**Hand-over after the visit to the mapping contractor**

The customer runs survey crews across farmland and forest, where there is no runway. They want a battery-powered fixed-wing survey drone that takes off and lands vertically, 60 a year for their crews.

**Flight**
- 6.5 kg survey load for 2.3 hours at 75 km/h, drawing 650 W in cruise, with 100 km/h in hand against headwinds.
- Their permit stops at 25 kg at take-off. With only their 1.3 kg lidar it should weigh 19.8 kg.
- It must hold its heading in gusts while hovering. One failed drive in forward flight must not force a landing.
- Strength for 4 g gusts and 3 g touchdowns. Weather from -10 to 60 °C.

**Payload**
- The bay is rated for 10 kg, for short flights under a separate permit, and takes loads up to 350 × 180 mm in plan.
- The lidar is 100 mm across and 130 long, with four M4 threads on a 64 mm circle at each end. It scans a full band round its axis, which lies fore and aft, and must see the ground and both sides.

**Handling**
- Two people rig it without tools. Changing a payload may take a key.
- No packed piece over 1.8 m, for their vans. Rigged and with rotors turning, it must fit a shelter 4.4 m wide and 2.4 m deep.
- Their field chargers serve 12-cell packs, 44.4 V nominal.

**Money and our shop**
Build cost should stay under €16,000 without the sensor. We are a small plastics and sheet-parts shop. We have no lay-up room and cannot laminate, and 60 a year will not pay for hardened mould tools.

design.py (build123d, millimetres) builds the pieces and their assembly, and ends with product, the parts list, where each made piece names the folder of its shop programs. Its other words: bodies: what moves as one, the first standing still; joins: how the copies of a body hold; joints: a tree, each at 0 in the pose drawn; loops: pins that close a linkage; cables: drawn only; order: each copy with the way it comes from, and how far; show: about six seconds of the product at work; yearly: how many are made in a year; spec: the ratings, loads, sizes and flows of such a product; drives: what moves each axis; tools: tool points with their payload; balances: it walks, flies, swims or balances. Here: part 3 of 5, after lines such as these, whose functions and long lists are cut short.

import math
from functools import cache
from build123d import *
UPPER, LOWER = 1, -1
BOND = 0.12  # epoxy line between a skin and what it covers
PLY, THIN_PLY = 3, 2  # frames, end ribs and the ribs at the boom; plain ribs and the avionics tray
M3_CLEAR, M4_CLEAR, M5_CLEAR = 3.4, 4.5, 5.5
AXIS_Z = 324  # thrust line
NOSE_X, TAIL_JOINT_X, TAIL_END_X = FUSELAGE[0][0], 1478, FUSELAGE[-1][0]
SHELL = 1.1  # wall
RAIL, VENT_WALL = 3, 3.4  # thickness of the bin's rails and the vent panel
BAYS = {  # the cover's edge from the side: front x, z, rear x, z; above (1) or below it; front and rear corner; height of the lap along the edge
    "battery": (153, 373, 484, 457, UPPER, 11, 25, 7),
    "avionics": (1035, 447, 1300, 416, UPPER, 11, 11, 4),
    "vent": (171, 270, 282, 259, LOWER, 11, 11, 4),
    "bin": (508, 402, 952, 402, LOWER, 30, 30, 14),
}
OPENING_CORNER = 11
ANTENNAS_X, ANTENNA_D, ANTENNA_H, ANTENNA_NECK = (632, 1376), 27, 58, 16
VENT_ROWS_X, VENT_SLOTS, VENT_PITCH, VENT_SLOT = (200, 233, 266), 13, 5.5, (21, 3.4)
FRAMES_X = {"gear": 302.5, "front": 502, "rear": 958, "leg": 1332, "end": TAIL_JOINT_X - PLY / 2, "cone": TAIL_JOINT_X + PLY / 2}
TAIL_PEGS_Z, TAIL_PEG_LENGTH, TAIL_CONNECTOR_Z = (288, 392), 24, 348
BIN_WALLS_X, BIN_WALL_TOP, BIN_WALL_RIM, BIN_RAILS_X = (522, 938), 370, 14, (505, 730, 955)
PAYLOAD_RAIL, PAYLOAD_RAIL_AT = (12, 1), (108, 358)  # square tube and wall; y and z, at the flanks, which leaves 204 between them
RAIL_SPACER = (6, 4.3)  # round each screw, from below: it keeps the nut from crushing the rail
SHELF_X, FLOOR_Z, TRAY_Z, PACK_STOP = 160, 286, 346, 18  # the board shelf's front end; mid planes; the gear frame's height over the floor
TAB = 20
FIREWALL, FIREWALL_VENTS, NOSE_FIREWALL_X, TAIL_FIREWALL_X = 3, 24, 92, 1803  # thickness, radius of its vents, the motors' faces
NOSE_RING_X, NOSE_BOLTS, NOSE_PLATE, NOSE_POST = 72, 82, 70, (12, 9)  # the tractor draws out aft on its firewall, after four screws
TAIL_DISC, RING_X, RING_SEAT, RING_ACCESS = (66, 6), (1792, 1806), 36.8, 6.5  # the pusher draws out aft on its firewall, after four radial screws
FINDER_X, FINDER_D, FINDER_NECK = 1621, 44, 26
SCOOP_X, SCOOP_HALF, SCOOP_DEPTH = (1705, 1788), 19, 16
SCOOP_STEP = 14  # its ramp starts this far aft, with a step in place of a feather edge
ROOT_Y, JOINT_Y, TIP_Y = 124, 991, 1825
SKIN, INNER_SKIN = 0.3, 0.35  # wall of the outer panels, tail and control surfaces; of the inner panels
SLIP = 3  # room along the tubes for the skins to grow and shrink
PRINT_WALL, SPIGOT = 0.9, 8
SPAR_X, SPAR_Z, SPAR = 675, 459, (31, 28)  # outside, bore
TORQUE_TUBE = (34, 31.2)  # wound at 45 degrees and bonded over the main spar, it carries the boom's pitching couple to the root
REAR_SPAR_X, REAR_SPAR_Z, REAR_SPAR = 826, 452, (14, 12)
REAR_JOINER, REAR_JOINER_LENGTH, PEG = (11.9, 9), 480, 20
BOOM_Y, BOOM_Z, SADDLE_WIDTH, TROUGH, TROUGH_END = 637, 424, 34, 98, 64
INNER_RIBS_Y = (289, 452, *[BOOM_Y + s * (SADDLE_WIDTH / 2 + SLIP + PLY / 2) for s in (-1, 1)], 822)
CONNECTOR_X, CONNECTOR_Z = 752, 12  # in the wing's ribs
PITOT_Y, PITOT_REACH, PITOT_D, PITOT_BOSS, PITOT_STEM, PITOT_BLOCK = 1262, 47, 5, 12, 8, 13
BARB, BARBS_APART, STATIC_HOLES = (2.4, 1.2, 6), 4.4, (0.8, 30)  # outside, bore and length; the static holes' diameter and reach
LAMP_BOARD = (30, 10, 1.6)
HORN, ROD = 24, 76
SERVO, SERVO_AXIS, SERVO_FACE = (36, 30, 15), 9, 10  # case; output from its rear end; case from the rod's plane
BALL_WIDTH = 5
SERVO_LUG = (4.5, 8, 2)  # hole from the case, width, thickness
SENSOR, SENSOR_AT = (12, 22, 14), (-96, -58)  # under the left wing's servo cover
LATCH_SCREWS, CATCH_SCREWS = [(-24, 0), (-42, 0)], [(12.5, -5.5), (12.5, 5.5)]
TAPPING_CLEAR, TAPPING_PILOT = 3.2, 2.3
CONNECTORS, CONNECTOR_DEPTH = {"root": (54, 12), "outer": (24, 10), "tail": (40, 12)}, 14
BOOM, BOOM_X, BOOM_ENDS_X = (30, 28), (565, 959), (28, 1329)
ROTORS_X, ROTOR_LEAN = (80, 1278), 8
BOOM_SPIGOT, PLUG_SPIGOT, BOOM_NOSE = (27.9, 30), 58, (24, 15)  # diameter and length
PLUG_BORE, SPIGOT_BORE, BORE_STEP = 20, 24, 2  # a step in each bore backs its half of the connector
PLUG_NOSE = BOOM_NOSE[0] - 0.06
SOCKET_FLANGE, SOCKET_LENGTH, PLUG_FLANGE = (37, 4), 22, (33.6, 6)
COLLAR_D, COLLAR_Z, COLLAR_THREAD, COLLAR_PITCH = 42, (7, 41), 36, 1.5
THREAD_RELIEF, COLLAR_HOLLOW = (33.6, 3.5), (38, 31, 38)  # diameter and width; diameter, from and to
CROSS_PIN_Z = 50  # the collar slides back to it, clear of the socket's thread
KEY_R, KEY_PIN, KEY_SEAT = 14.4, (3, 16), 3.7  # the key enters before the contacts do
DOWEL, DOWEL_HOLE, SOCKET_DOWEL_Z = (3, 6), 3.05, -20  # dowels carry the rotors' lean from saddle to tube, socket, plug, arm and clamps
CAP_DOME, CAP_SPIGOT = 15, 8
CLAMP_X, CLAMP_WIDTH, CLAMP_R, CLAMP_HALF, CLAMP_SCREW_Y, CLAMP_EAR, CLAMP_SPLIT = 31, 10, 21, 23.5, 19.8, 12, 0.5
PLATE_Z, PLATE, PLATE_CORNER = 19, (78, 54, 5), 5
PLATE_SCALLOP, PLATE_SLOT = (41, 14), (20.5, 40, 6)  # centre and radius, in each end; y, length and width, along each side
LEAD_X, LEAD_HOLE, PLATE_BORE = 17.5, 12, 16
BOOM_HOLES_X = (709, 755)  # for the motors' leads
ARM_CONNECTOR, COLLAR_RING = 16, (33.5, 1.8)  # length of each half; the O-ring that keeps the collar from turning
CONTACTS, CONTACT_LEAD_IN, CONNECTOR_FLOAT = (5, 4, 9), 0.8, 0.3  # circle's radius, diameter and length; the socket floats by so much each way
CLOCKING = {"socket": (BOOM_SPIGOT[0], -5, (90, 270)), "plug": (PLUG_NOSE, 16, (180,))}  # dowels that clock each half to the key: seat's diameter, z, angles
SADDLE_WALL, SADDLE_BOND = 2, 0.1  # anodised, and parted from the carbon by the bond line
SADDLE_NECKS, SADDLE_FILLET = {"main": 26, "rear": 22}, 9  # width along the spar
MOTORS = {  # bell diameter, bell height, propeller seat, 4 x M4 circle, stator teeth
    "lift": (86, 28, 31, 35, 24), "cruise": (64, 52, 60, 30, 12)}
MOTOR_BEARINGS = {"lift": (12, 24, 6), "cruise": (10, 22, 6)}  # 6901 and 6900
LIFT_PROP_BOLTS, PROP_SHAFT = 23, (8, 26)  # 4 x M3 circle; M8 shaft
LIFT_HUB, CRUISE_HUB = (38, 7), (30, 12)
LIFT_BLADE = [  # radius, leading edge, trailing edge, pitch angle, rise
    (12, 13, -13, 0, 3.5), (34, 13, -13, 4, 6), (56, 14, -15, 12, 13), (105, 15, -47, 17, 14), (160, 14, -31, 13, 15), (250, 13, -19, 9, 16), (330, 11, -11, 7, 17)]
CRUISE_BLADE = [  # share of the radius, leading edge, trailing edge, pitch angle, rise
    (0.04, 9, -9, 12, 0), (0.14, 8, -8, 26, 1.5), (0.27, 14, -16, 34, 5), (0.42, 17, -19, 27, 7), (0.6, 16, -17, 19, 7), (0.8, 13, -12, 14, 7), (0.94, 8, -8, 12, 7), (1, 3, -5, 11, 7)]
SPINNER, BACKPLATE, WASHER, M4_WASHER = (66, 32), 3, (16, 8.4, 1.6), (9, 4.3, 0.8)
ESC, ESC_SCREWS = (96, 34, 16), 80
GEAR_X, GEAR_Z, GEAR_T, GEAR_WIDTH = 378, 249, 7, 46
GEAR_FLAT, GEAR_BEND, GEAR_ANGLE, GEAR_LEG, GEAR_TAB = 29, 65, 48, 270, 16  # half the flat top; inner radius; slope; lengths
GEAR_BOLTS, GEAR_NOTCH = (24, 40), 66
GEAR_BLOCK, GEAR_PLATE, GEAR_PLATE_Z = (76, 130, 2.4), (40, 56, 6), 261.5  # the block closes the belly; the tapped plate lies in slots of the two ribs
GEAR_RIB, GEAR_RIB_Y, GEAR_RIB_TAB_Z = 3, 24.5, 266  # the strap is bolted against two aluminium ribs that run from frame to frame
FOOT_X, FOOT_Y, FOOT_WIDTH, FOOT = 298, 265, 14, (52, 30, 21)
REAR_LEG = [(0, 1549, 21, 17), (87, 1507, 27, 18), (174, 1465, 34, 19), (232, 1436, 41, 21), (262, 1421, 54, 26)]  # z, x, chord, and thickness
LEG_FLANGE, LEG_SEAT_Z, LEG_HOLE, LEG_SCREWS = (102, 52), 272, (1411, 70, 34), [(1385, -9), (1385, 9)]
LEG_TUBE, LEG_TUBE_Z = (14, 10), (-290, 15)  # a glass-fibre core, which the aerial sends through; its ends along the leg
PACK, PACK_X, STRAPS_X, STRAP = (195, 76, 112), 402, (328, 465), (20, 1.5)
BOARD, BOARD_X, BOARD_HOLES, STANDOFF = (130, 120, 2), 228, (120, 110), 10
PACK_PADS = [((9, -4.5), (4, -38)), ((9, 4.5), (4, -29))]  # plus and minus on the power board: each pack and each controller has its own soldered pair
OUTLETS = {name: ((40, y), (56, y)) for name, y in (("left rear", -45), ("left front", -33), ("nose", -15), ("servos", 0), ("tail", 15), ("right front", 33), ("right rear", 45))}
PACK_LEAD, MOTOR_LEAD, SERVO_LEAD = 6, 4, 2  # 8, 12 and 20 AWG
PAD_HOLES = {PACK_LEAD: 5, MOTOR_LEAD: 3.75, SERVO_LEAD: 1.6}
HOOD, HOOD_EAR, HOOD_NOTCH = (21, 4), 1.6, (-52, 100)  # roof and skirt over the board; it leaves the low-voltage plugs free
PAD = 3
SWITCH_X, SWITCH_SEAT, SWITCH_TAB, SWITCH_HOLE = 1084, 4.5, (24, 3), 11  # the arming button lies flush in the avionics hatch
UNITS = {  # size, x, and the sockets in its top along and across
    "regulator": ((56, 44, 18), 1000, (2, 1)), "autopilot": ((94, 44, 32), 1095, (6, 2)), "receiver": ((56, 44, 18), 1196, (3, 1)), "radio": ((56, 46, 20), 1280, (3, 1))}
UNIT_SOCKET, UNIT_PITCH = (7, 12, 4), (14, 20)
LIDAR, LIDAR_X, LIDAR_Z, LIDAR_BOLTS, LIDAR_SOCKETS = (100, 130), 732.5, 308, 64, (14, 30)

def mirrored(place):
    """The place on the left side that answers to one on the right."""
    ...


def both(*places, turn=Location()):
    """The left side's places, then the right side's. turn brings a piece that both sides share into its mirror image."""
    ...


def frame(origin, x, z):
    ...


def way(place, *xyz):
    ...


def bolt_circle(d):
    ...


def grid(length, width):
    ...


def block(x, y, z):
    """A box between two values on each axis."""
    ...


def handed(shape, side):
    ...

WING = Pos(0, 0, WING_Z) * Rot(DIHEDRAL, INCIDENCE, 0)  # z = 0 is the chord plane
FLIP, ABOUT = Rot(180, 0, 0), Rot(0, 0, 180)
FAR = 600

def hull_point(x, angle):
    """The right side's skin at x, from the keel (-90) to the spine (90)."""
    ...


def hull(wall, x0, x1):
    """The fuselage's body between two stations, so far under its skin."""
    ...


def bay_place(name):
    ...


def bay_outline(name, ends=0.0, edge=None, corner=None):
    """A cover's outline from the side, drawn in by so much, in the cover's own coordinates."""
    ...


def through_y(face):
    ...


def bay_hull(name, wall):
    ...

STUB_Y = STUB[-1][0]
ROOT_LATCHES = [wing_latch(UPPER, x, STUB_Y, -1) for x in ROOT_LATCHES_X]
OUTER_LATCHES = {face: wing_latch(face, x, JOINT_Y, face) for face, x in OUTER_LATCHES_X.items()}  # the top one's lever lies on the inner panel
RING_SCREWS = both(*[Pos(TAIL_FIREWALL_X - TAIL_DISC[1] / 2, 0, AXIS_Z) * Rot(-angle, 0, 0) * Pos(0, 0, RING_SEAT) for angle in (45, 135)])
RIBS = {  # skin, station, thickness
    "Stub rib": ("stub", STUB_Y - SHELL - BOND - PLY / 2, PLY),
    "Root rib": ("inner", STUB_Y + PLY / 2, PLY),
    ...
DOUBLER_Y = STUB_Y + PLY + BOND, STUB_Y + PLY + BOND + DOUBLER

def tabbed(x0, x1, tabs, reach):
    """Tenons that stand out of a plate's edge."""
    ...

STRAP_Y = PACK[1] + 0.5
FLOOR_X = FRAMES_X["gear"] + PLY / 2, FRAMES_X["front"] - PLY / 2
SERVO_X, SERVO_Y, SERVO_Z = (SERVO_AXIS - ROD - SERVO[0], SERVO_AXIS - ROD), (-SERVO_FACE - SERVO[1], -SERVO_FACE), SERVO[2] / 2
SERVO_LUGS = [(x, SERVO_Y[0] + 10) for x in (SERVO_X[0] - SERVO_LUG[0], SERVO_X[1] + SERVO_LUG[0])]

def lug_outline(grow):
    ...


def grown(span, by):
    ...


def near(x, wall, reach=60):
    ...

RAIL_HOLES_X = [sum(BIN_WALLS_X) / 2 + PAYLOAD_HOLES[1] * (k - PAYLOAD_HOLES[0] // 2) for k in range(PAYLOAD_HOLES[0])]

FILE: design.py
def board_leads():
    """Place and diameter of each lead that is soldered to the power board."""
    return [(at, PACK_LEAD) for pair in PACK_PADS for at in pair] + [(at, SERVO_LEAD if name == "servos" else MOTOR_LEAD) for name, pair in OUTLETS.items() for at in pair]


def make_board_hood():
    """Over the bus, against tools, fingers and drips. The heavy leads rise through its roof."""
    (roof, skirt), (notch_x, notch_width) = HOOD, HOOD_NOTCH
    with BuildPart() as hood:
        for wall, top, mode in ((0, roof + PRINT_WALL, Mode.ADD), (PRINT_WALL, roof, Mode.SUBTRACT)):
            with BuildSketch(Plane.XY.offset(skirt)):
                RectangleRounded(BOARD[0] - 2 * wall, BOARD[1] - 2 * wall, 5 - wall)
                with Locations((notch_x + wall, 0)):
                    Rectangle(40, notch_width + 2 * wall, align=(Align.MAX, Align.CENTER), mode=Mode.SUBTRACT)
            extrude(amount=top - skirt, mode=mode)
        with Locations(*grid(*BOARD_HOLES)):
            Cylinder(4.4, roof + PRINT_WALL, align=(Align.CENTER, Align.CENTER, Align.MIN))
            Cylinder(M3_CLEAR / 2, 10, mode=Mode.SUBTRACT)
            with Locations((0, 0, HOOD_EAR)):
                Cylinder(3.3, 30, align=(Align.CENTER, Align.CENTER, Align.MIN), mode=Mode.SUBTRACT)
        for at, d in board_leads():
            with Locations((*at, roof)):
                Cylinder(d / 2 + 0.4, 4, mode=Mode.SUBTRACT)
    return hood.part


def make_vent_panel():
    """Flush in its opening; a flange on each side is bonded inside the shell."""
    place = bay_place("vent")
    with BuildPart() as vent:
        add(bay_hull("vent", 0) & place * through_y(bay_outline("vent", 0.2)))
        add(bay_hull("vent", SHELL + BOND) & place * through_y(bay_outline("vent", OPENING_CORNER + 1, -BAYS["vent"][7], 3)))
        add(bay_hull("vent", VENT_WALL), mode=Mode.SUBTRACT)
        with BuildSketch(Plane.XY.offset(230)):
            with Locations(*[(x, 0) for x in VENT_ROWS_X]):
                with GridLocations(0, VENT_PITCH, 1, VENT_SLOTS):
                    Rectangle(*VENT_SLOT)
        extrude(amount=50, mode=Mode.SUBTRACT)
    return vent.part


FINDER_Z = 266


def make_finder_housing():
    with BuildPart() as housing:
        with BuildSketch(Plane.XY.offset(FINDER_Z)):
            with Locations((FINDER_X, 0)):
                Circle(FINDER_D / 2)
        extrude(amount=20)
        fillet(housing.faces().sort_by(Axis.Z)[0].edges(), 6)
        add(near(FINDER_X, -BOND), mode=Mode.SUBTRACT)
        with Locations((FINDER_X, 0, FINDER_Z + 11)):
            Box(FINDER_NECK, FINDER_NECK, 14)
            Cylinder(10.1, 30, mode=Mode.SUBTRACT)
    return housing.part


def scoop_body(wall):
    x0, x1 = SCOOP_X
    sections = []
    for share, half, depth in ((0, 8, -1), (0.35, 14, 6), (0.7, 18, 13), (1, SCOOP_HALF, SCOOP_DEPTH)):
        x = x0 + (x1 - x0) * share + wall * (1 if share == 1 else 8 * (1 - share))
        keel = hull_point(x, -90).Z
        sections.append(Wire([Edge.make_ellipse(half - wall, depth + 8 - wall, Plane((x, 0, keel + 8), (0, 1, 0), (1, 0, 0)))]))
    return Solid.make_loft(sections)


def make_air_scoop():
    with BuildPart() as scoop:
        add(scoop_body(0) & block((SCOOP_X[0] + SCOOP_STEP, TAIL_END_X), (-FAR, FAR), (0, FAR)))
        add(scoop_body(2.5), mode=Mode.SUBTRACT)
        add(hull(-BOND, SCOOP_X[0] - 30, TAIL_END_X + 10), mode=Mode.SUBTRACT)
    return scoop.part


def make_gear_block():
    """It closes the belly over the strap, with a wall at each end and a lap on each side. The ribs' feet and the screws pass through two slots, which the strap covers."""
    length, width, floor = GEAR_BLOCK
    slot = GEAR_BOLTS[1] / 2 - M5_CLEAR / 2, GEAR_RIB_Y + GEAR_RIB / 2 + BOND
    with BuildPart() as cover:
        add(near(GEAR_X, SHELL + BOND) & block(grown((GEAR_X, GEAR_X), length / 2), (-width / 2, width / 2), (0, FLOOR_Z)))
        add(block(grown((GEAR_X, GEAR_X), length / 2 - floor), (-FAR, FAR), (0, GEAR_Z)), mode=Mode.SUBTRACT)
        add(near(GEAR_X, SHELL + BOND + floor) & block((0, FAR), (-FAR, FAR), (GEAR_Z + floor, FAR)), mode=Mode.SUBTRACT)
        with Locations(*[(GEAR_X, s * sum(slot) / 2, GEAR_Z) for s in (-1, 1)]):
            Box(GEAR_WIDTH + 2 * BOND, slot[1] - slot[0], 30, mode=Mode.SUBTRACT)
    return cover.part


LEG_SPIGOT_X, LEG_SPIGOT = LEG_HOLE[0], (30, 20)
LEG_AXIS = frame((1415, 0, 274), (1, 0, 0), (REAR_LEG[-2][1] - REAR_LEG[0][1], 0, REAR_LEG[-2][0] - REAR_LEG[0][0]))
LEG_AERIAL = (LEG_TUBE[1] - 0.2, 170)


def make_leg_block():
    """A keel from frame to frame, with a socket for the leg's spigot."""
    x, length, width = LEG_HOLE
    x0, x1 = FRAMES_X["leg"] + PLY / 2 + BOND, FRAMES_X["end"] - PLY / 2 - BOND
    wall, half, top = 3, width / 2 + 10, LEG_SEAT_Z + LEG_SPIGOT[1]
    across, hole = (wall - half, half - wall), grown((x, x), length / 2)
    with BuildPart() as keel:
        add(near(x, SHELL + BOND, 100) & block((x0, x1), (-half, half), (0, top)))
        add([near(x, SHELL + BOND + 2, 100) & block(span, across, (0, FAR)) for span in ((x0 + wall, hole[0] - wall), (hole[1] + wall, x1 - wall))], mode=Mode.SUBTRACT)
        with BuildSketch(Plane.XY.offset(LEG_SEAT_Z + 4)):
            with Locations((LEG_SPIGOT_X, 0)):
                Rectangle(length, 2 * (half - wall))
                Circle(LEG_SPIGOT[0] / 2 + wall, mode=Mode.SUBTRACT)
                Rectangle(length, wall, mode=Mode.SUBTRACT)
                Rectangle(wall, 2 * half, mode=Mode.SUBTRACT)
            with Locations((LEG_SCREWS[0][0], 0)):
                SlotCenterToCenter(2 * LEG_SCREWS[1][1], 11, rotation=90, mode=Mode.SUBTRACT)
        extrude(amount=LEG_SPIGOT[1], mode=Mode.SUBTRACT)
        add([block(hole, (-width / 2, width / 2), (0, LEG_SEAT_Z)), block((x1 - wall - 1, x1 + 1), (-8, 8), (TAIL_PEGS_Z[0] - 8, FAR))], mode=Mode.SUBTRACT)
        with Locations((LEG_SPIGOT_X, 0, LEG_SEAT_Z)):
            Cylinder(LEG_SPIGOT[0] / 2 + 0.15, 60, mode=Mode.SUBTRACT)
        with Locations(*[(*at, LEG_SEAT_Z) for at in LEG_SCREWS]):
            Cylinder(2.5, 60, mode=Mode.SUBTRACT)
    return keel.part


def make_rear_leg():
    """A printed fairing, foot and spigot, bonded along both flanks to the tube that carries the bending."""
    z, x = REAR_LEG[-1][:2]
    hole_x, length, width = LEG_HOLE
    with BuildPart() as leg:
        with BuildSketch(Plane.XY.offset(z)):
            with Locations((x, 0)):
                Ellipse(LEG_FLANGE[0] / 2, LEG_FLANGE[1] / 2)
        extrude(amount=14)
        add(near(x, -BOND - 0.1), mode=Mode.SUBTRACT)
        with BuildSketch(Plane.XY.offset(z)):
            with Locations((hole_x, 0)):
                RectangleRounded(length - 1, width - 1, 10)
        extrude(amount=LEG_SEAT_Z - z)
        for at_z, at_x, chord, thick in REAR_LEG:
            with BuildSketch(Plane.XY.offset(at_z)):
                with Locations((at_x, 0)):
                    Ellipse(chord / 2, thick / 2)
        loft()
        for at_z, at_x, chord, thick in REAR_LEG[1:-1]:
            with BuildSketch(Plane.XY.offset(at_z)):
                with Locations((at_x, 0)):
                    Ellipse(chord / 2 - 2, LEG_TUBE[0] / 2 - 1)
        loft(mode=Mode.SUBTRACT)
        with BuildSketch(Plane.XY.offset(LEG_SEAT_Z)):
            with Locations((LEG_SPIGOT_X, 0)):
                Circle(LEG_SPIGOT[0] / 2)
        extrude(amount=LEG_SPIGOT[1])
        chamfer(leg.faces().filter_by(Plane.XY).sort_by(Axis.Z)[-1].edges(), 0.8)
        with Locations(LEG_AXIS):
            Cylinder(LEG_TUBE[0] / 2 + BOND, 2 * (BOND - LEG_TUBE_Z[0]), mode=Mode.SUBTRACT)
        with Locations(*[(*at, z) for at in LEG_SCREWS]):
            Cylinder(M4_CLEAR / 2, 30, mode=Mode.SUBTRACT)
    return leg.part


def make_boom_cap():
    with BuildPart() as cap:
        with BuildSketch(Plane.XZ):
            with BuildLine():
                r, s = BOOM[0] / 2, BOOM_SPIGOT[0] / 2 - 0.05
                RadiusArc((0, CAP_DOME), (r, 0), r)
                Polyline((r, 0), (s, 0), (s, 0.6 - CAP_SPIGOT), (s - 0.6, -CAP_SPIGOT), (s - 1.8, -CAP_SPIGOT), (s - 1.8, 0))
                RadiusArc((0, s - 1.8), (s - 1.8, 0), s - 1.8)
                Line((0, s - 1.8), (0, CAP_DOME))
            make_face()
        revolve(axis=Axis.Z)
    return cap.part


# The front gear

GEAR_KNEE = Pos(0, GEAR_FLAT, GEAR_Z - GEAR_T - GEAR_BEND)  # the bend's centre
GEAR_SLOPE = GEAR_KNEE * Rot(-GEAR_ANGLE, 0, 0) * Pos(0, 0, GEAR_BEND)  # on the leg's underside, y down the leg


def gear_leg_outline():
    """From the end of the bend: the leg sweeps forward and narrows to the tab for the foot."""
    with BuildSketch() as outline:
        with BuildLine():
            for s in (-1, 1):
                edge = TangentArc((GEAR_X + s * GEAR_WIDTH / 2, 0), (FOOT_X + s * FOOT_WIDTH / 2, GEAR_LEG), tangent=(0, 1))
                Polyline(edge @ 1, edge @ 1 + (0, GEAR_TAB), (FOOT_X, GEAR_LEG + GEAR_TAB))
            Line((GEAR_X - GEAR_WIDTH / 2, 0), (GEAR_X + GEAR_WIDTH / 2, 0))
        make_face()
    return outline.face()


def make_front_gear():
    with BuildPart() as gear:
        with BuildSketch(Plane.YZ.offset(GEAR_X)):
            with BuildLine():
                Line((0, GEAR_Z), (GEAR_FLAT, GEAR_Z))
                outer, inner = (CenterArc((GEAR_FLAT, GEAR_KNEE.position.Z), r, 90 - GEAR_ANGLE, GEAR_ANGLE) for r in (GEAR_BEND + GEAR_T, GEAR_BEND))
                Line(outer @ 0, inner @ 0)
                Polyline(inner @ 1, (0, GEAR_Z - GEAR_T), (0, GEAR_Z))
            make_face()
        extrude(amount=GEAR_WIDTH / 2, both=True)
        add(GEAR_SLOPE * Solid.extrude(gear_leg_outline(), (0, 0, GEAR_T)))
        mirror(about=Plane.XZ)
        with Locations(*[(GEAR_X + x, y, GEAR_Z) for x, y in grid(*GEAR_BOLTS)]):
            Cylinder(M5_CLEAR / 2, 20, mode=Mode.SUBTRACT)
    return gear.part


FOOT_PLACE = Pos(FOOT_X, FOOT_Y, 0)


def make_foot():
    length, width, height = FOOT
    with BuildPart() as foot:
        with BuildSketch():
            Ellipse(length / 2, width / 2)
        extrude(amount=4)
        with BuildSketch(Plane.XY.offset(4)):
            with Locations((0, 2)):
                RectangleRounded(34, 24, 8)
        with BuildSketch(Plane.XY.offset(height)):
            with Locations((0, -0.5)):
                RectangleRounded(24, 18, 4)
        loft()
        pocket = block(grown((FOOT_X, FOOT_X), FOOT_WIDTH / 2 + BOND), (GEAR_LEG - 1, GEAR_LEG + GEAR_TAB), grown((0, GEAR_T), BOND))
        mouth = block((FOOT_X - FOOT_WIDTH, FOOT_X + FOOT_WIDTH), (GEAR_LEG - 20, GEAR_LEG), (-20, 20))
        add([FOOT_PLACE.inverse() * GEAR_SLOPE * cut for cut in (pocket, mouth)], mode=Mode.SUBTRACT)
    return foot.part


# Aluminium plates and rails

def motor_holes():
    """For a cruise motor's shaft, screws, leads and air."""
    with BuildSketch() as holes:
        with Locations((0, AXIS_Z)):
            Circle(8)
            with Locations(*bolt_circle(MOTORS["cruise"][3])):
                Circle(M4_CLEAR / 2)
            with PolarLocations(FIREWALL_VENTS, 4):
                Circle(LEAD_HOLE / 2)
    return holes.sketch


def make_nose_firewall():
    with BuildPart() as wall:
        with BuildSketch(Plane.YZ):
            with Locations((0, AXIS_Z)):
                RectangleRounded(NOSE_PLATE, NOSE_PLATE, 6)
                with Locations(*bolt_circle(NOSE_BOLTS)):
                    Circle(M3_CLEAR / 2, mode=Mode.SUBTRACT)
            add(motor_holes(), mode=Mode.SUBTRACT)
        extrude(amount=FIREWALL / 2, both=True)
    return wall.part


RIM_TAP = (6, 8)  # depth of the M3 thread and of its drill


def make_tail_firewall(tapped=True):
    d, thick = TAIL_DISC
    with BuildPart() as wall:
        with BuildSketch(Plane.YZ.offset(TAIL_FIREWALL_X)):
            with Locations((0, AXIS_Z)):
                Circle(d / 2)
            add(motor_holes(), mode=Mode.SUBTRACT)
        extrude(amount=-thick)
        if tapped:
            thread_end, drill_end = RIM_TAP
            with Locations(*[place * Pos(0, 0, d / 2 - RING_SEAT) for place in RING_SCREWS]):
                add(turned((0, 1), (3, 1), (3, -thread_end), (2.5, -thread_end), (2.5, 0.75 - drill_end), (0, -drill_end)), mode=Mode.SUBTRACT)
    return wall.part


PAYLOAD_RAIL_X = (BIN_WALLS_X[0] - 3, BIN_WALLS_X[1] + 3)


def make_payload_rail():
    side, wall = PAYLOAD_RAIL
    with BuildPart() as rail:
        with BuildSketch(Plane.YZ.offset(PAYLOAD_RAIL_X[0])):
            Rectangle(side, side)
            Rectangle(side - 2 * wall, side - 2 * wall, mode=Mode.SUBTRACT)
        extrude(amount=PAYLOAD_RAIL_X[1] - PAYLOAD_RAIL_X[0])
        with Locations(*[(x, 0) for x in RAIL_HOLES_X]):
            Cylinder(M4_CLEAR / 2, 2 * side, mode=Mode.SUBTRACT)
            Cylinder(RAIL_SPACER[0] / 2 + 0.05, side, align=(Align.CENTER, Align.CENTER, Align.MAX), mode=Mode.SUBTRACT)
    return rail.part


def make_gear_rib():
    """Tenoned into the gear frame and the front frame, and bonded under the floor. Its foot bears on the strap."""
    (x0, x1), (a, b), top, block_top = FLOOR_X, grown((GEAR_X, GEAR_X), GEAR_WIDTH / 2), FLOOR_Z - PLY / 2 - BOND, GEAR_Z + GEAR_BLOCK[2] + 0.4
    low = GEAR_RIB_TAB_Z - TAB / 2
    with BuildPart() as rib:
        with BuildSketch(Plane.XZ):
            Polygon((x0, low - 2), (a, block_top), (a, GEAR_Z), (b, GEAR_Z), (b, block_top), (x1, low - 2), (x1, top), (x0, top), align=None)
            add(tabbed(x0, x1, [GEAR_RIB_TAB_Z], PLY))
            with Locations((GEAR_X, GEAR_PLATE_Z)):
                Rectangle(GEAR_PLATE[0] + 0.2, GEAR_PLATE[2] + 0.2, align=(Align.CENTER, Align.MIN), mode=Mode.SUBTRACT)
            with Locations(*[(x, top) for x in STRAPS_X]):
                RectangleRounded(STRAP[0] + 4, 2 * STRAP[1] + 1, 1.5, mode=Mode.SUBTRACT)
            with Locations(*[(x, GEAR_RIB_TAB_Z + 1.5) for x in (328, 424, 452, 480)]):
                SlotOverall(22, 16, mode=Mode.SUBTRACT)
        extrude(amount=GEAR_RIB / 2, both=True)
    return rib.part


def make_gear_plate():
    with BuildPart() as plate:
        with BuildSketch():
            RectangleRounded(*GEAR_PLATE[:2], 2)
            with Locations(*grid(*GEAR_BOLTS)):
                Circle(2.5, mode=Mode.SUBTRACT)
        extrude(amount=GEAR_PLATE[2])
    return plate.part


# Booms. Socket, plug and collar share one origin: the centre tube's end, z away from the wing

ARM_Z = SOCKET_LENGTH + PLUG_FLANGE[1]
LEAN = Rot(-ROTOR_LEAN, 0, 0)
CENTRE_TUBE = frame((BOOM_X[0], BOOM_Y, BOOM_Z), way(LEAN, 0, 0, 1), (1, 0, 0))
BOOM_JOINTS = [frame((x, BOOM_Y, BOOM_Z), way(LEAN, 0, 0, 1), (s, 0, 0)) for x, s in zip(BOOM_X, (-1, 1))]
SADDLE_DOWEL = LEAN * Rot(-90, 0, 0)  # z outboard, on the boom's neutral axis
CONNECTOR_FACE = SOCKET_LENGTH - BOOM_NOSE[1]
ARM_LENGTHS = [abs(end - x) - ARM_Z for end, x in zip(BOOM_ENDS_X, BOOM_X)]
MOUNTS = [Pos(x, BOOM_Y, BOOM_Z) * LEAN * Rot(0, 0, turn) for x, turn in zip(ROTORS_X, (0, 180))]  # x towards the wing
LEAD_IN = 0.5


def turned(*profile):
    with BuildPart() as piece:
        with BuildSketch(Plane.XZ):
            Polygon(*[(d / 2, z) for d, z in profile], align=None)
        revolve(axis=Axis.Z)
    return piece.part


KEY_DEPTHS = {"socket": KEY_PIN[1] - KEY_SEAT + 0.3, "plug": KEY_SEAT + 0.1}
SOCKET_STEP, PLUG_STEP = CONNECTOR_FACE - ARM_CONNECTOR - 0.3, CONNECTOR_FACE + ARM_CONNECTOR + 0.1


def key_hole(half):
    """For the dowel that keeps the arm from turning."""
    depth = KEY_DEPTHS[half]
    return Pos(KEY_R, 0, SOCKET_LENGTH) * (Location() if half == "plug" else FLIP) * turned((0, 0), (DOWEL_HOLE, 0), (DOWEL_HOLE, depth), (0, depth + 0.3 * DOWEL_HOLE))


def clocking_dowels(half):
    """On the seat's outside, z outward."""
    d, z, angles = CLOCKING[half]
    return [Rot(0, 0, angle) * Pos(d / 2, 0, z) * Rot(0, 90, 0) for angle in angles]

def make_boom_socket():
    (spigot, long), (flange, thick), (relief, wide), bore, c = BOOM_SPIGOT, SOCKET_FLANGE, THREAD_RELIEF, BOOM_NOSE[0], LEAD_IN
    neck, back = bore - BORE_STEP, SOCKET_STEP - 2
    with BuildPart() as socket:
        add(turned((SPIGOT_BORE, -long), (spigot - 2 * c, -long), (spigot, c - long), (spigot, 0), (flange, 0), (flange, thick), (relief, thick), (relief, thick + wide),
                   (COLLAR_THREAD, thick + wide), (COLLAR_THREAD, SOCKET_LENGTH - 1), (COLLAR_THREAD - 2, SOCKET_LENGTH), (bore + c, SOCKET_LENGTH), (bore, SOCKET_LENGTH - c / 2),
                   (bore, SOCKET_STEP), (neck, SOCKET_STEP), (neck, back), (SPIGOT_BORE, back)))
        add(key_hole("socket"), mode=Mode.SUBTRACT)
        with Locations(Pos(spigot / 2, 0, SOCKET_DOWEL_Z) * Rot(0, 90, 0), *clocking_dowels("socket")):
            Cylinder(DOWEL_HOLE / 2, 12, mode=Mode.SUBTRACT)
    return socket.part


def make_boom_plug():
    spigot, flange, nose, c = BOOM_SPIGOT[0], PLUG_FLANGE[0], PLUG_NOSE, LEAD_IN
    z0, z1, neck = CONNECTOR_FACE, ARM_Z + PLUG_SPIGOT, PLUG_BORE - BORE_STEP
    with BuildPart() as plug:
        add(turned((PLUG_BORE, z0), (nose - 2 * c, z0), (nose, z0 + c), (nose, SOCKET_LENGTH), (flange, SOCKET_LENGTH), (flange, ARM_Z - c), (flange - 2 * c, ARM_Z),
                   (spigot, ARM_Z), (spigot, z1 - c), (spigot - 2 * c, z1), (SPIGOT_BORE, z1), (SPIGOT_BORE, ARM_Z + 1), (neck, ARM_Z + 1), (neck, PLUG_STEP), (PLUG_BORE, PLUG_STEP)))
        add(key_hole("plug"), mode=Mode.SUBTRACT)
        with Locations(Pos(spigot / 2, 0, ARM_Z + CROSS_PIN_Z) * Rot(0, 90, 0)):
            Cylinder(1.5, 12, mode=Mode.SUBTRACT)
        with Locations(*clocking_dowels("plug")):
            Cylinder(DOWEL_HOLE / 2, 12, mode=Mode.SUBTRACT)
    return plug.part


COLLAR_BORE, COLLAR_RELIEF = BOOM[0] + 0.6, (COLLAR_THREAD + 0.4, 5)


def make_boom_collar():
    (z0, z1), (relief, wide), (hollow, a, b) = COLLAR_Z, COLLAR_RELIEF, COLLAR_HOLLOW
    return turned((COLLAR_THREAD, z0), (COLLAR_D - 2, z0), (COLLAR_D, z0 + 1), (COLLAR_D, z1 - 2), (COLLAR_D - 4, z1), (COLLAR_BORE, z1), (COLLAR_BORE, b), (hollow, b), (hollow, a),
                  (COLLAR_BORE, a), (COLLAR_BORE, ARM_Z), (relief, ARM_Z), (relief, ARM_Z - wide), (COLLAR_THREAD, ARM_Z - wide))


def make_tube(size, length):
    with BuildPart() as tube:
        with BuildSketch():
            Circle(size[0] / 2)
            Circle(size[1] / 2, mode=Mode.SUBTRACT)
        extrude(amount=length)
    return tube.part


BOOM_LENGTHS = {"centre": BOOM_X[1] - BOOM_X[0], "front": ARM_LENGTHS[0], "rear": ARM_LENGTHS[1]}


def tube_holes(name):
    """Each hole's place on the tube's outside, and its diameter. The centre tube serves both wings, so it has the saddle's dowel hole on both sides."""
    if name == "centre":
        holes = [(x - BOOM_X[0], 0, LEAD_HOLE) for x in BOOM_HOLES_X] + [(SPAR_X - BOOM_X[0], angle, DOWEL_HOLE) for angle in (-90, 90)]
        holes += [(z, 0, DOWEL_HOLE) for z in (-SOCKET_DOWEL_Z, BOOM_LENGTHS[name] + SOCKET_DOWEL_Z)]
    else:
        k = ("front", "rear").index(name)
        rotor = abs(ROTORS_X[k] - BOOM_X[k]) - ARM_Z
        holes = [(CROSS_PIN_Z, 0, M3_CLEAR), (rotor - LEAD_X, 0, LEAD_HOLE), *[(rotor + s * CLAMP_X, 0, DOWEL_HOLE) for s in (-1, 1)]]
    return [(Rot(0, 0, angle) * Pos(BOOM[0] / 2, 0, z) * Rot(0, 90, 0), d) for z, angle, d in holes]


def make_boom_tube(name):
    with BuildPart() as tube:
        add(make_tube(BOOM, BOOM_LENGTHS[name]))
        for place, d in tube_holes(name):
            with Locations(place):
                Cylinder(d / 2, 12, mode=Mode.SUBTRACT)
    return tube.part


SADDLES = {"main": (SPAR_Z - BOOM_Z, TORQUE_TUBE[0] + 2 * SADDLE_BOND), "rear": (REAR_SPAR_Z - BOOM_Z, REAR_SPAR[0] + 2 * SADDLE_BOND)}  # height and bore for the spar
SADDLE_BORE = BOOM[0] + 2 * SADDLE_BOND


def saddle_size(name):
    """Length along the boom, and top over its axis."""
    high, bore = SADDLES[name]
    return round(bore) + 2 * SADDLE_WALL + 2 * (name == "rear"), high + round(bore) / 2 + SADDLE_WALL


def saddle_outline(name):
    top = saddle_size(name)[1]
    with BuildSketch() as outline:
        Circle(SADDLE_WIDTH / 2)
        with Locations((0, top / 2)):
            Rectangle(SADDLE_NECKS[name], top)
        fillet(outline.vertices().group_by(Axis.Y)[-2], SADDLE_FILLET)
        fillet(outline.vertices().group_by(Axis.Y)[-1], 3)
    return Plane.YZ * outline.face()


def make_saddle(name):
    high, bore = SADDLES[name]
    with BuildPart() as saddle:
        extrude(saddle_outline(name), amount=saddle_size(name)[0] / 2, both=True)
        Cylinder(SADDLE_BORE / 2, 60, rotation=(0, 90, 0), mode=Mode.SUBTRACT)
        with Locations((0, 0, high)):
            Cylinder(bore / 2, 60, rotation=(90, 0, 0), mode=Mode.SUBTRACT)
        if name == "main":
            with Locations(SADDLE_DOWEL * Pos(0, 0, SADDLE_WIDTH / 2)):
                Cylinder(DOWEL_HOLE / 2, 12, mode=Mode.SUBTRACT)
    return saddle.part


def make_clamp(half):
    """The saddle over the tube (1) or the cap under it."""
    with BuildPart() as clamp:
        with BuildSketch(Plane.YZ) as outline:
            if half == UPPER:
                with Locations((0, (PLATE_Z + CLAMP_SPLIT) / 2)):
                    Rectangle(2 * CLAMP_HALF, PLATE_Z - CLAMP_SPLIT)
            else:
                neck = CLAMP_SCREW_Y - 5
                Circle(CLAMP_R)
                with Locations((0, -CLAMP_EAR - 20)):
                    Rectangle(2 * neck, 40, mode=Mode.INTERSECT)
                with Locations((0, -(CLAMP_EAR + CLAMP_SPLIT) / 2)):
                    Rectangle(2 * CLAMP_HALF, CLAMP_EAR - CLAMP_SPLIT)
                fillet([v for v in outline.vertices() if abs(v.Y + CLAMP_EAR) < 0.01 and abs(v.X) < neck + 0.01], 2.1)
            Circle(BOOM[0] / 2, mode=Mode.SUBTRACT)
        extrude(amount=CLAMP_WIDTH / 2, both=True)
        with GridLocations(0, 2 * CLAMP_SCREW_Y, 1, 2):
            Cylinder(M3_CLEAR / 2, 60, mode=Mode.SUBTRACT)
        if half == UPPER:
            Cylinder(DOWEL_HOLE / 2, 60, mode=Mode.SUBTRACT)
    return clamp.part


CLAMP_SCREWS = grid(2 * CLAMP_X, 2 * CLAMP_SCREW_Y)


def make_motor_plate():
    with BuildPart() as plate:
        with BuildSketch() as outline:
            Rectangle(*PLATE[:2])
            with PolarLocations(PLATE_SCALLOP[0], 2):
                Circle(PLATE_SCALLOP[1], mode=Mode.SUBTRACT)
            fillet(outline.vertices(), PLATE_CORNER)
            with GridLocations(0, 2 * PLATE_SLOT[0], 1, 2):
                SlotOverall(*PLATE_SLOT[1:], mode=Mode.SUBTRACT)
        extrude(amount=PLATE[2])
        with Locations(plate.faces().sort_by(Axis.Z)[-1]):
            Hole(PLATE_BORE / 2)
            with GridLocations(2 * LEAD_X, 0, 2, 1):
                Hole(LEAD_HOLE / 2)
            with Locations(*bolt_circle(MOTORS["lift"][3])):
                Hole(M4_CLEAR / 2)
            with Locations(*CLAMP_SCREWS):
                Hole(1.5)
    return plate.part


# Circuit boards

def make_power_board():
    with BuildPart() as board:
        with BuildSketch():
            RectangleRounded(*BOARD[:2], 3)
            with Locations(*grid(*BOARD_HOLES)):
                Circle(1.6, mode=Mode.SUBTRACT)
            for at, d in board_leads():
                with Locations(at):
                    Circle(PAD_HOLES[d] / 2, mode=Mode.SUBTRACT)
        extrude(amount=BOARD[2])
    return board.part


def make_lamp_board():
    with BuildPart() as board:
        with BuildSketch():
            RectangleRounded(*LAMP_BOARD[:2], 1)
        extrude(amount=LAMP_BOARD[2])
    return board.part


# Bought units

def motor_stack(kind):
    """Bell radius, top of the bearing tower, and the heights of the two bearings."""
    d, high = MOTORS[kind][:2]
    return d / 2, high - 5, (4, high - 5.5 - MOTOR_BEARINGS[kind][2])


MOTOR_FOOT = 7


def make_motor_base(kind):
    r, top, (low, high) = motor_stack(kind)
    _, outer, wide = MOTOR_BEARINGS[kind]
    bolts = MOTORS[kind][3]
    with BuildPart() as base:
        add(turned((outer - 3, 0), (2 * r - 8, 0), (2 * r - 2, 3), (2 * r - 2, 4.5), (bolts + 10, 4.5), (bolts + 10, MOTOR_FOOT), (outer + 5, MOTOR_FOOT), (outer + 5, top),
                   (outer, top), (outer, high), (outer - 3, high), (outer - 3, low + wide), (outer, low + wide), (outer, low), (outer - 3, low)))
        with Locations(*bolt_circle(bolts)):
            Cylinder(2, 2 * MOTOR_FOOT - 1, mode=Mode.SUBTRACT)
        if kind == "lift":
            with PolarLocations(r - 12, 8, 22.5):
                Cylinder(6, 12, mode=Mode.SUBTRACT)
    return base.part


def make_motor_windings(kind):
    r, top, _ = motor_stack(kind)
    teeth, hub = MOTORS[kind][4], MOTOR_BEARINGS[kind][1] / 2 + 2.5
    with BuildPart() as stator:
        with BuildSketch(Plane.XY.offset(MOTOR_FOOT + 2)):
            Circle(r - 4)
            Circle(hub, mode=Mode.SUBTRACT)
            with PolarLocations(r - 8, teeth):
                Rectangle(14, 2, mode=Mode.SUBTRACT)
        extrude(amount=top - MOTOR_FOOT - 4)
    return stator.part


def make_motor_bearing(kind):
    bore, outer, wide = MOTOR_BEARINGS[kind]
    return turned((bore, 0), (bore + 4, 0), (bore + 4, 0.4), (outer - 4, 0.4), (outer - 4, 0), (outer, 0), (outer, wide),
                  (outer - 4, wide), (outer - 4, wide - 0.4), (bore + 4, wide - 0.4), (bore + 4, wide), (bore, wide))


def make_motor_bell(kind):
    d, high, seat = MOTORS[kind][:3]
    bore, _, wide = MOTOR_BEARINGS[kind]
    low, upper = motor_stack(kind)[2]
    shaft, boss = bore - 0.05, (LIFT_HUB if kind == "lift" else CRUISE_HUB)[0]
    stud, long = (10, 3) if kind == "lift" else PROP_SHAFT
    with BuildPart() as bell:
        add(turned((0, 1.5), (bore + 3, 1.5), (bore + 3, low - 0.05), (shaft, low - 0.05), (shaft, upper + wide + 0.05), (bore + 3, upper + wide + 0.05), (bore + 3, high - 3.5),
                   (d - 7, high - 3.5), (d - 7, 5.5), (d, 5.5), (d, high - 2), (d - 5, high), (boss, high), (boss, seat), (stud, seat), (stud, seat + long), (0, seat + long)))
        with PolarLocations((d - 7 + boss) / 4, 6):
            with Locations((0, 0, high)):
                Cylinder((d - 7 - boss) / 4 - 2, 8, mode=Mode.SUBTRACT)
        with Locations(*([(*at, seat) for at in bolt_circle(LIFT_PROP_BOLTS)] if kind == "lift" else [(0, 0, seat + long)])):
            Cylinder(1.5, 12, mode=Mode.SUBTRACT)
    return bell.part


def blade_section(r, lead, trail, pitch, rise, thick):
    """For a blade on +y that turns anticlockwise about z."""
    slope, faces = math.tan(math.radians(pitch)), []
    for face in (UPPER, LOWER):
        points = []
        for a in (math.pi * k / 6 for k in range(7)):
            x = -(lead + trail) / 2 - (lead - trail) / 2 * math.cos(a)
            points.append((x, r, rise - x * slope + face * thick / 2 * math.sin(a) * (1 + 0.35 * math.cos(a))))
        faces.append(Edge.make_spline(points, parameters=list(range(7))))
    return Wire(faces)


def make_lift_propeller(hand):
    blade = Solid.make_loft([blade_section(*row, min(6, 2 + 220 / row[0] - row[0] / 400)) for row in LIFT_BLADE], ruled=True)
    with BuildPart() as propeller:
        Cylinder(LIFT_HUB[0] / 2, LIFT_HUB[1], align=(Align.CENTER, Align.CENTER, Align.MIN))
        add([blade, Rot(0, 0, 180) * blade])
        Cylinder(5.03, 30, mode=Mode.SUBTRACT)
        with Locations(*bolt_circle(LIFT_PROP_BOLTS)):
            Cylinder(1.6, 30, mode=Mode.SUBTRACT)
    return handed(propeller.part, hand)


def make_cruise_propeller(d):
    blade = Solid.make_loft([blade_section(share * d / 2, *row, 7.5 - 6 * share) for share, *row in CRUISE_BLADE])
    with BuildPart() as propeller:
        Cylinder(CRUISE_HUB[0] / 2, CRUISE_HUB[1])
        add([blade, Rot(0, 0, 180) * blade])
        Cylinder(PROP_SHAFT[0] / 2 + 0.05, 30, mode=Mode.SUBTRACT)
    return propeller.part


def make_spinner_backplate():
    """Air that enters the cone beside the blades passes its holes to the motor."""
    d, bore = SPINNER[0], PROP_SHAFT[0] + 0.1
    with BuildPart() as plate:
        add(turned((bore, 0), (d, 0), (d, 1.5), (d - 6.2, 1.5), (d - 7.5, BACKPLATE), (bore, BACKPLATE)))
        with PolarLocations(22, 8):
            Cylinder(5.5, 10, mode=Mode.SUBTRACT)
    return plate.part


SPINNER_SEAT = PROP_SHAFT[1] + 2


def make_spinner_cone():
    d, high = SPINNER
    with BuildPart() as cone:
        with BuildSketch(Plane.XZ):
            with BuildLine():
                outside = Spline((d / 2 - 0.6, 1.5), (25, 14), (14.5, 25), (3.2, high))
                inside = Spline((d / 2 - 2.6, 1.5), (23, 14), (8, PROP_SHAFT[1] + 0.5))
                Polyline(outside @ 1, (3.2, SPINNER_SEAT + 1), (1.7, SPINNER_SEAT + 1), (1.7, PROP_SHAFT[1]), (5, PROP_SHAFT[1]), (5, PROP_SHAFT[1] + 0.5), inside @ 1)
                Line(outside @ 0, inside @ 0)
            make_face()
        revolve(axis=Axis.Z)
        with Locations((0, 0, 1)):
            Box(25, 2 * d, 2 * (BACKPLATE + CRUISE_HUB[1] + 0.5), mode=Mode.SUBTRACT)
    return cone.part


def make_speed_controller():
    length, width, high = ESC
    with BuildPart() as esc:
        with BuildSketch():
            RectangleRounded(length, width, 3)
        extrude(amount=high)
        with Locations((0, 0, high)):
            with GridLocations(0, 5, 1, 6):
                Box(length + 2, 3, 10, mode=Mode.SUBTRACT)
        with GridLocations(ESC_SCREWS, 0, 2, 1):
            Cylinder(1.5, 13, mode=Mode.SUBTRACT)
    return esc.part


def make_servo_case():
    with BuildPart() as case:
        add(block([x + ROD for x in SERVO_X], SERVO_Y, (-SERVO_Z, SERVO_Z)))
        fillet(case.edges().filter_by(Axis.Y), 1.5)
        extrude(Pos(ROD, 0, 0) * lug_outline(0), amount=SERVO_LUG[2] / 2, both=True)
        with Locations(*[(x + ROD, y) for x, y in SERVO_LUGS]):
            Cylinder(TAPPING_CLEAR / 2, 10, mode=Mode.SUBTRACT)
        with Locations(Pos(0, -SERVO_FACE, 0) * Rot(90, 0, 0)):
            add(turned((0, 0), (6.06, 0), (6.06, 3), (10.4, 3), (10.4, 6.2), (0, 6.2)), mode=Mode.SUBTRACT)
    return case.part


def make_servo_output():
    """Output gear, 25-tooth spline and the aluminium arm that comes with the servo."""
    with BuildPart() as output:
        with BuildSketch(Plane.XZ.offset(BALL_WIDTH / 2)):
            with Locations((0, -HORN / 2)):
                SlotCenterToCenter(HORN, 7, rotation=90)
            Circle(5)
            with Locations((0, -HORN)):
                Circle(1.5, mode=Mode.SUBTRACT)
        extrude(amount=3.5)
        with Locations(Pos(0, -SERVO_FACE, 0) * Rot(90, 0, 0)):
            add(turned((0, -4.5), (6, -4.5), (6, 3.1), (10, 3.1), (10, 6.1), (0, 6.1)))
    return output.part


BALL_D = 7


def make_pushrod():
    with BuildPart() as rod:
        with Locations((-ROD / 2, 0)):
            Cylinder(1.5, ROD - 12, rotation=(0, 90, 0))
            with GridLocations(ROD - 22, 0, 2, 1):
                Cylinder(2.2, 14, rotation=(0, 90, 0))
            with GridLocations(ROD, 0, 2, 1):
                Cylinder(4.8, 3.4, rotation=(90, 0, 0))
                Sphere(BALL_D / 2 + 0.015, mode=Mode.SUBTRACT)
    return rod.part


def make_pushrod_ball():
    with BuildPart() as ball:
        Sphere(BALL_D / 2)
        Cylinder(BALL_D, BALL_WIDTH, mode=Mode.INTERSECT)
        Cylinder(1.55, BALL_D, mode=Mode.SUBTRACT)
    return ball.part


HOOK_X, BAIL_Z, BAIL_D = 4, 4.5, 2


def make_draw_latch():
    """Drawn shut. Its screws are reached through the two windows of the lever."""
    with BuildPart() as latch:
        add(block((-48, -9), (-6, 6), (0, 1)))
        with BuildSketch(Plane.XZ):
            Polygon((-9, 1), (-9, 7), (-12, 9), (-47, 8), (-54, 9), (-54, 8), (-46, 6), (-20, 1), align=None)
        extrude(amount=6, both=True)
        add(block((-47, -17), (-5, 5), (1, 7)), mode=Mode.SUBTRACT)
        with BuildLine():
            path = FilletPolyline((-15, -5, BAIL_Z), (-15, -8.5, BAIL_Z), (HOOK_X + BAIL_D / 2, -8.5, BAIL_Z), (HOOK_X + BAIL_D / 2, 8.5, BAIL_Z), (-15, 8.5, BAIL_Z), (-15, 5, BAIL_Z), radius=2)
        with BuildSketch(Plane((-15, -5, BAIL_Z), z_dir=(0, -1, 0))):
            Circle(BAIL_D / 2)
        sweep(path=path)
        with Locations(*[(*at, 1) for at in LATCH_SCREWS]):
            Cylinder(M3_CLEAR / 2, 4, mode=Mode.SUBTRACT)
            Cylinder(3.4, 12, align=(Align.CENTER, Align.CENTER, Align.MIN), mode=Mode.SUBTRACT)
    return latch.part


def make_catch_plate():
    with BuildPart() as catch:
        with BuildSketch():
            with Locations((HOOK_X + 6, 0)):
                RectangleRounded(14, 18, 2)
            with Locations(*CATCH_SCREWS):
                Circle(M3_CLEAR / 2, mode=Mode.SUBTRACT)
        extrude(amount=1)
        with BuildSketch(Plane.XZ):
            top = BAIL_Z + BAIL_D / 2 + 0.1
            Polygon((HOOK_X - 1, 1), (HOOK_X, 1), (HOOK_X, top), (HOOK_X + 1.5, top), (HOOK_X + 1.5, top + 1), (HOOK_X - 1, top + 1), align=None)
        extrude(amount=4.5, both=True)
    return catch.part


def make_connector(joint, plug):
    """Blind-mate, with power and signal contacts; z = 0 on the back of its rib."""
    width, high = CONNECTORS[joint]
    with BuildPart() as half:
        for grow, z0, z1 in ((0, -CONNECTOR_DEPTH, PLY - 0.2), (3, -1.5, 0), *([(-2.2, 0, 2 * PLY + 4)] if plug else [])):
            with BuildSketch(Plane.XY.offset(z0)):
                RectangleRounded(width + 2 * grow, high + 2 * grow, max(3 + grow, 1))
            extrude(amount=z1 - z0)
        if not plug:
            with BuildSketch(Plane.XY.offset(-5)):
                RectangleRounded(width - 3.8, high - 3.8, 1)
            extrude(amount=12, mode=Mode.SUBTRACT)
    return half.part


def make_arm_connector(plug):
    """Three poles, in the boom joint's coordinates. The plug is pinned fast in the arm's nose; the socket floats on two dowels in the wing's side, and its funnels find the pins."""
    (circle, d, length), c = CONTACTS, CONTACT_LEAD_IN
    with BuildPart() as half:
        with BuildSketch(Plane.XY.offset(CONNECTOR_FACE if plug else SOCKET_STEP)):
            Circle(PLUG_BORE / 2 - 0.1 if plug else BOOM_NOSE[0] / 2 - CONNECTOR_FLOAT - 0.1)
        extrude(amount=ARM_CONNECTOR)
        with Locations((0, 0, CONNECTOR_FACE if plug else SOCKET_STEP + ARM_CONNECTOR)), PolarLocations(circle, 3):
            if plug:
                add(turned((0, 0), (d, 0), (d, c - length), (d - 2 * c, -length), (0, -length)))
            else:
                add(turned((0, 0), (d + 0.1 + 2 * c, 0), (d + 0.1, -c), (d + 0.1, -length - 0.3), (0, -length - 0.3)), mode=Mode.SUBTRACT)
        with Locations(*clocking_dowels("plug" if plug else "socket")):
            Cylinder(DOWEL_HOLE / 2 if plug else DOWEL[0] / 2 + CONNECTOR_FLOAT, 2 * (DOWEL[1] + GLUE + CONNECTOR_FLOAT), mode=Mode.SUBTRACT)
    return half.part


def make_o_ring(bore, cord):
    with BuildPart() as ring:
        Torus((bore + cord) / 2, cord / 2)
    return ring.part


def make_boxed_unit(name):
    """An avionics box with a keyed socket for each lead in its top."""
    (length, width, high), _, sockets = UNITS[name]
    with BuildPart() as unit:
        with BuildSketch():
            RectangleRounded(length, width, 4)
        extrude(amount=high)
        chamfer(unit.faces().sort_by(Axis.Z)[-1].edges(), 1.5)
        with Locations((0, 0, high)):
            with GridLocations(*UNIT_PITCH, *sockets):
                Box(*UNIT_SOCKET, align=(Align.CENTER, Align.CENTER, Align.MAX), mode=Mode.SUBTRACT)
    return unit.part


def make_damping_pad(name):
    size = UNITS[name][0]
    with BuildPart() as pad:
        with BuildSketch():
            RectangleRounded(size[0] - 4, size[1] - 4, 4)
        extrude(amount=PAD)
    return pad.part


PACK_SOCKET = (-PACK[0] / 2 - 12, 0, PACK[2] - 24)


def make_battery_pack():
    with BuildPart() as pack:
        Box(*PACK, align=(Align.CENTER, Align.CENTER, Align.MIN))
        fillet(pack.edges().filter_by(Axis.X), 4)
        with Locations(PACK_SOCKET):  # anti-spark
            Box(12, 24, 13, align=(Align.MIN, Align.CENTER, Align.CENTER))
            Box(20, 20, 9, mode=Mode.SUBTRACT)
    return pack.part


def make_pack_plug():
    with BuildPart() as plug:
        Box(20, 24, 13, align=(Align.MAX, Align.CENTER, Align.CENTER))
        chamfer(plug.edges().filter_by(Axis.X).group_by(Axis.Y)[0], 2)
        Box(19, 20.04, 9.04)
    return plug.part


def make_battery_strap():
    with BuildPart() as strap:
        with BuildSketch(Plane.YZ):
            with Locations((0, PACK[2] / 2)):
                RectangleRounded(2 * (STRAP_Y + STRAP[1]), PACK[2] + PLY + 2 * STRAP[1], 1 + STRAP[1])
                Rectangle(2 * STRAP_Y, PACK[2] + PLY, mode=Mode.SUBTRACT)
        extrude(amount=STRAP[0] / 2, both=True)
    return strap.part


def make_lidar():
    """z along the scanner's axis, from its base. Base and cap are one rigid housing, and both are tapped."""
    d, length = LIDAR
    with BuildPart() as lidar:
        add(turned((0, 0), (d, 0), (d, 72), (d - 6, 74), (d - 6, 118), (d, 120), (d, length - 3), (d - 6, length), (0, length)))
        with Locations(*[(*at, z) for at in bolt_circle(LIDAR_BOLTS) for z in (0, length)]):
            Cylinder(2, 18, mode=Mode.SUBTRACT)
        with Locations(*[(d / 2, 0, z) for z in LIDAR_SOCKETS]):  # power and data
            Box(10, 12, 8, mode=Mode.SUBTRACT)
    return lidar.part


def make_antenna():
    return turned((0, -16), (8, -16), (8, 0), (ANTENNA_D, 0), (ANTENNA_D, ANTENNA_H - 2), (ANTENNA_D - 4, ANTENNA_H), (0, ANTENNA_H))


def make_barb():
    outside, _, length = BARB
    return turned((0, 0), (outside - 0.4, 0), (outside - 0.4, length - 3), (outside, length - 3), (outside - 0.6, length), (0, length))


PITOT_BARBS = [Pos(0, s * BARBS_APART / 2, -17) * FLIP for s in (-1, 1)]  # total and static pressure
SENSOR_BARBS = [Pos(-3, -SENSOR[1] / 2, s * BARBS_APART / 2 - 4.5) * Rot(90, 0, 0) for s in (-1, 1)]


def make_pitot_probe():
    """The mouth leads to one barb, and the two static holes in the flanks to the other."""
    bore, (static, reach) = BARB[1], STATIC_HOLES
    total, still = (place.position for place in PITOT_BARBS)
    passages = [(bore, (0, 0, PITOT_REACH + 1), (0, 0, -5)), (bore, (0, 0.2, -3), total + (0, -0.1, 2)), (static, (0, 1.4, reach), (0, 1.4, -12)), (static, (0, 1.3, -11), still + (0, 0, 2)),
                (static, (-PITOT_D, 1.3, reach - 1), (PITOT_D, 1.3, reach - 1)), *[(bore, at + (0, 0, 3), at - (0, 0, BARB[2] + 1)) for at in (total, still)]]
    with BuildPart() as probe:
        add(turned((0, total.Z), (PITOT_STEM, total.Z), (PITOT_STEM, 0.6), (PITOT_BOSS, 0.6), (PITOT_BOSS, 4), (PITOT_D, 11), (PITOT_D, PITOT_REACH - 2), (3, PITOT_REACH), (0, PITOT_REACH)))
        with Locations(*PITOT_BARBS):
            add(make_barb())
        for d, a, b in passages:
            add(Solid.make_cylinder(d / 2, (Vector(b) - a).length, Plane(a, z_dir=Vector(b) - a)), mode=Mode.SUBTRACT)
    return probe.part


def make_airspeed_sensor():
    with BuildPart() as sensor:
        Box(*SENSOR, align=(Align.CENTER, Align.CENTER, Align.MAX))
        with Locations(*map(mirrored, SENSOR_BARBS)):
            add(make_barb())
            Cylinder(BARB[1] / 2, 2 * BARB[2] + 2, mode=Mode.SUBTRACT)
    return sensor.part


def make_rod(d, length):
    with BuildPart() as rod:
        Cylinder(d / 2, length, align=(Align.CENTER, Align.CENTER, Align.MIN))
        chamfer(rod.edges().filter_by(GeomType.CIRCLE), d / 10)
    return rod.part


def make_arming_switch():
    return turned((0, -18), (12, -18), (12, 0), (15, 0), (15, 2), (9, 2), (9, SWITCH_SEAT - 0.3), (0, SWITCH_SEAT - 0.3))


def make_hatch_lock(lever_up):
    with BuildPart() as lock:
        add(turned((0, -8), (4, -8), (4, 0), (26, 0), (26, 1), (21, 3), (0, 3)))
        with Locations(Pos(-7, 0, 2.5) * Rot(0, -118 if lever_up else 0, 0) * Pos(9, 0, 0.5)):
            Box(20, 11, 2.4)
    return lock.part


HEADS = {"cap": {3: (5.5, 3, 2.5), 4: (7, 4, 3)}, "button": {3: (5.7, 1.65, 2), 4: (7.6, 2.2, 2.5), 5: (9.5, 2.75, 3)}, "pan": {2.9: (5.5, 2.4, 1.6)}}  # diameter, height, key


def make_screw(head, d, length):
    across, high, key = HEADS[head][d]
    top = across - 0.5 if head == "cap" else key * 1.3
    with BuildPart() as screw:
        add(turned((0, -length), (0.78 * d, -length), (d, 0.12 * d - length), (d, 0), (across, 0), (across, high * (0.9 if head == "cap" else 0.3)), (top, high), (0, high)))
        with BuildSketch(Plane.XY.offset(high)):
            RegularPolygon(key / 2, 6, major_radius=False)
        extrude(amount=-0.6 * high, mode=Mode.SUBTRACT)
    return screw.part


def make_nut(d, flats, high, collar=0):
    with BuildPart() as nut:
        with BuildSketch():
            RegularPolygon(flats / 2, 6, major_radius=False)
        extrude(amount=high)
        if collar:
            add(turned((0, high), (flats - 0.8, high), (flats - 0.8, high + collar - 1), (flats - 2.6, high + collar), (0, high + collar)))
        Cylinder(d / 2, 2 * (high + collar), mode=Mode.SUBTRACT)
    return nut.part


def make_insert(d, length):
    return turned((d, 0), (d + 1, 0), (d + 1, -length), (d, -length))


def make_washer(size):
    return make_tube(size[:2], size[2])


# Where the copies stand. Lists run from the left side to the right

HOME = [Location()]
ALONG_Y = Rot(-90, 0, 0)  # z to +y
GLUE = 0.1


def at(place, points, z=0.0):
    return [place * Pos(*xy, z) for xy in points]


def each(places, *locals_):
    return [place * local for place in places for local in locals_]


def along_spar(y, rear=False):
    return (Pos(REAR_SPAR_X, y, REAR_SPAR_Z) if rear else Pos(SPAR_X, y, SPAR_Z)) * ALONG_Y


def rib_connector(name, toward):
    _, y, thick = RIBS[name]
    return WING * frame((CONNECTOR_X, y - toward * thick / 2, CONNECTOR_Z), (1, 0, 0), (0, toward, 0))


def frame_connector(toward):
    return frame((TAIL_JOINT_X - toward * PLY, 0, TAIL_CONNECTOR_Z), (0, 1, 0), (toward, 0, 0))


SPAR_Y, REAR_SPAR_END = (STUB_Y + 0.4, JOINT_Y - PLY - SLIP), JOINT_Y + PEG
TORQUE_TUBE_Y = math.ceil(DOUBLER_Y[1]), BOOM_Y + SADDLE_WIDTH / 2
SOCKETS = {"root": both(rib_connector("Stub rib", 1)), "outer": both(rib_connector("End rib", 1)), "tail": [frame_connector(1)]}
PLUGS = {"root": both(rib_connector("Root rib", -1)), "outer": both(rib_connector("Outer root rib", -1)), "tail": [frame_connector(-1)]}
UNDER_THIN_SKIN = Pos(0, 0, INNER_SKIN - SKIN)
LATCH_CRADLES = both(*ROOT_LATCHES, OUTER_LATCHES[UPPER], OUTER_LATCHES[LOWER] * UNDER_THIN_SKIN)
CATCH_CRADLES = both(OUTER_LATCHES[LOWER], OUTER_LATCHES[UPPER] * UNDER_THIN_SKIN)
BAYS_Y = [(a + b) / 2 for a, b in zip((DOUBLER_Y[1] - THIN_PLY / 2, *INNER_RIBS_Y), INNER_RIBS_Y[:3])]
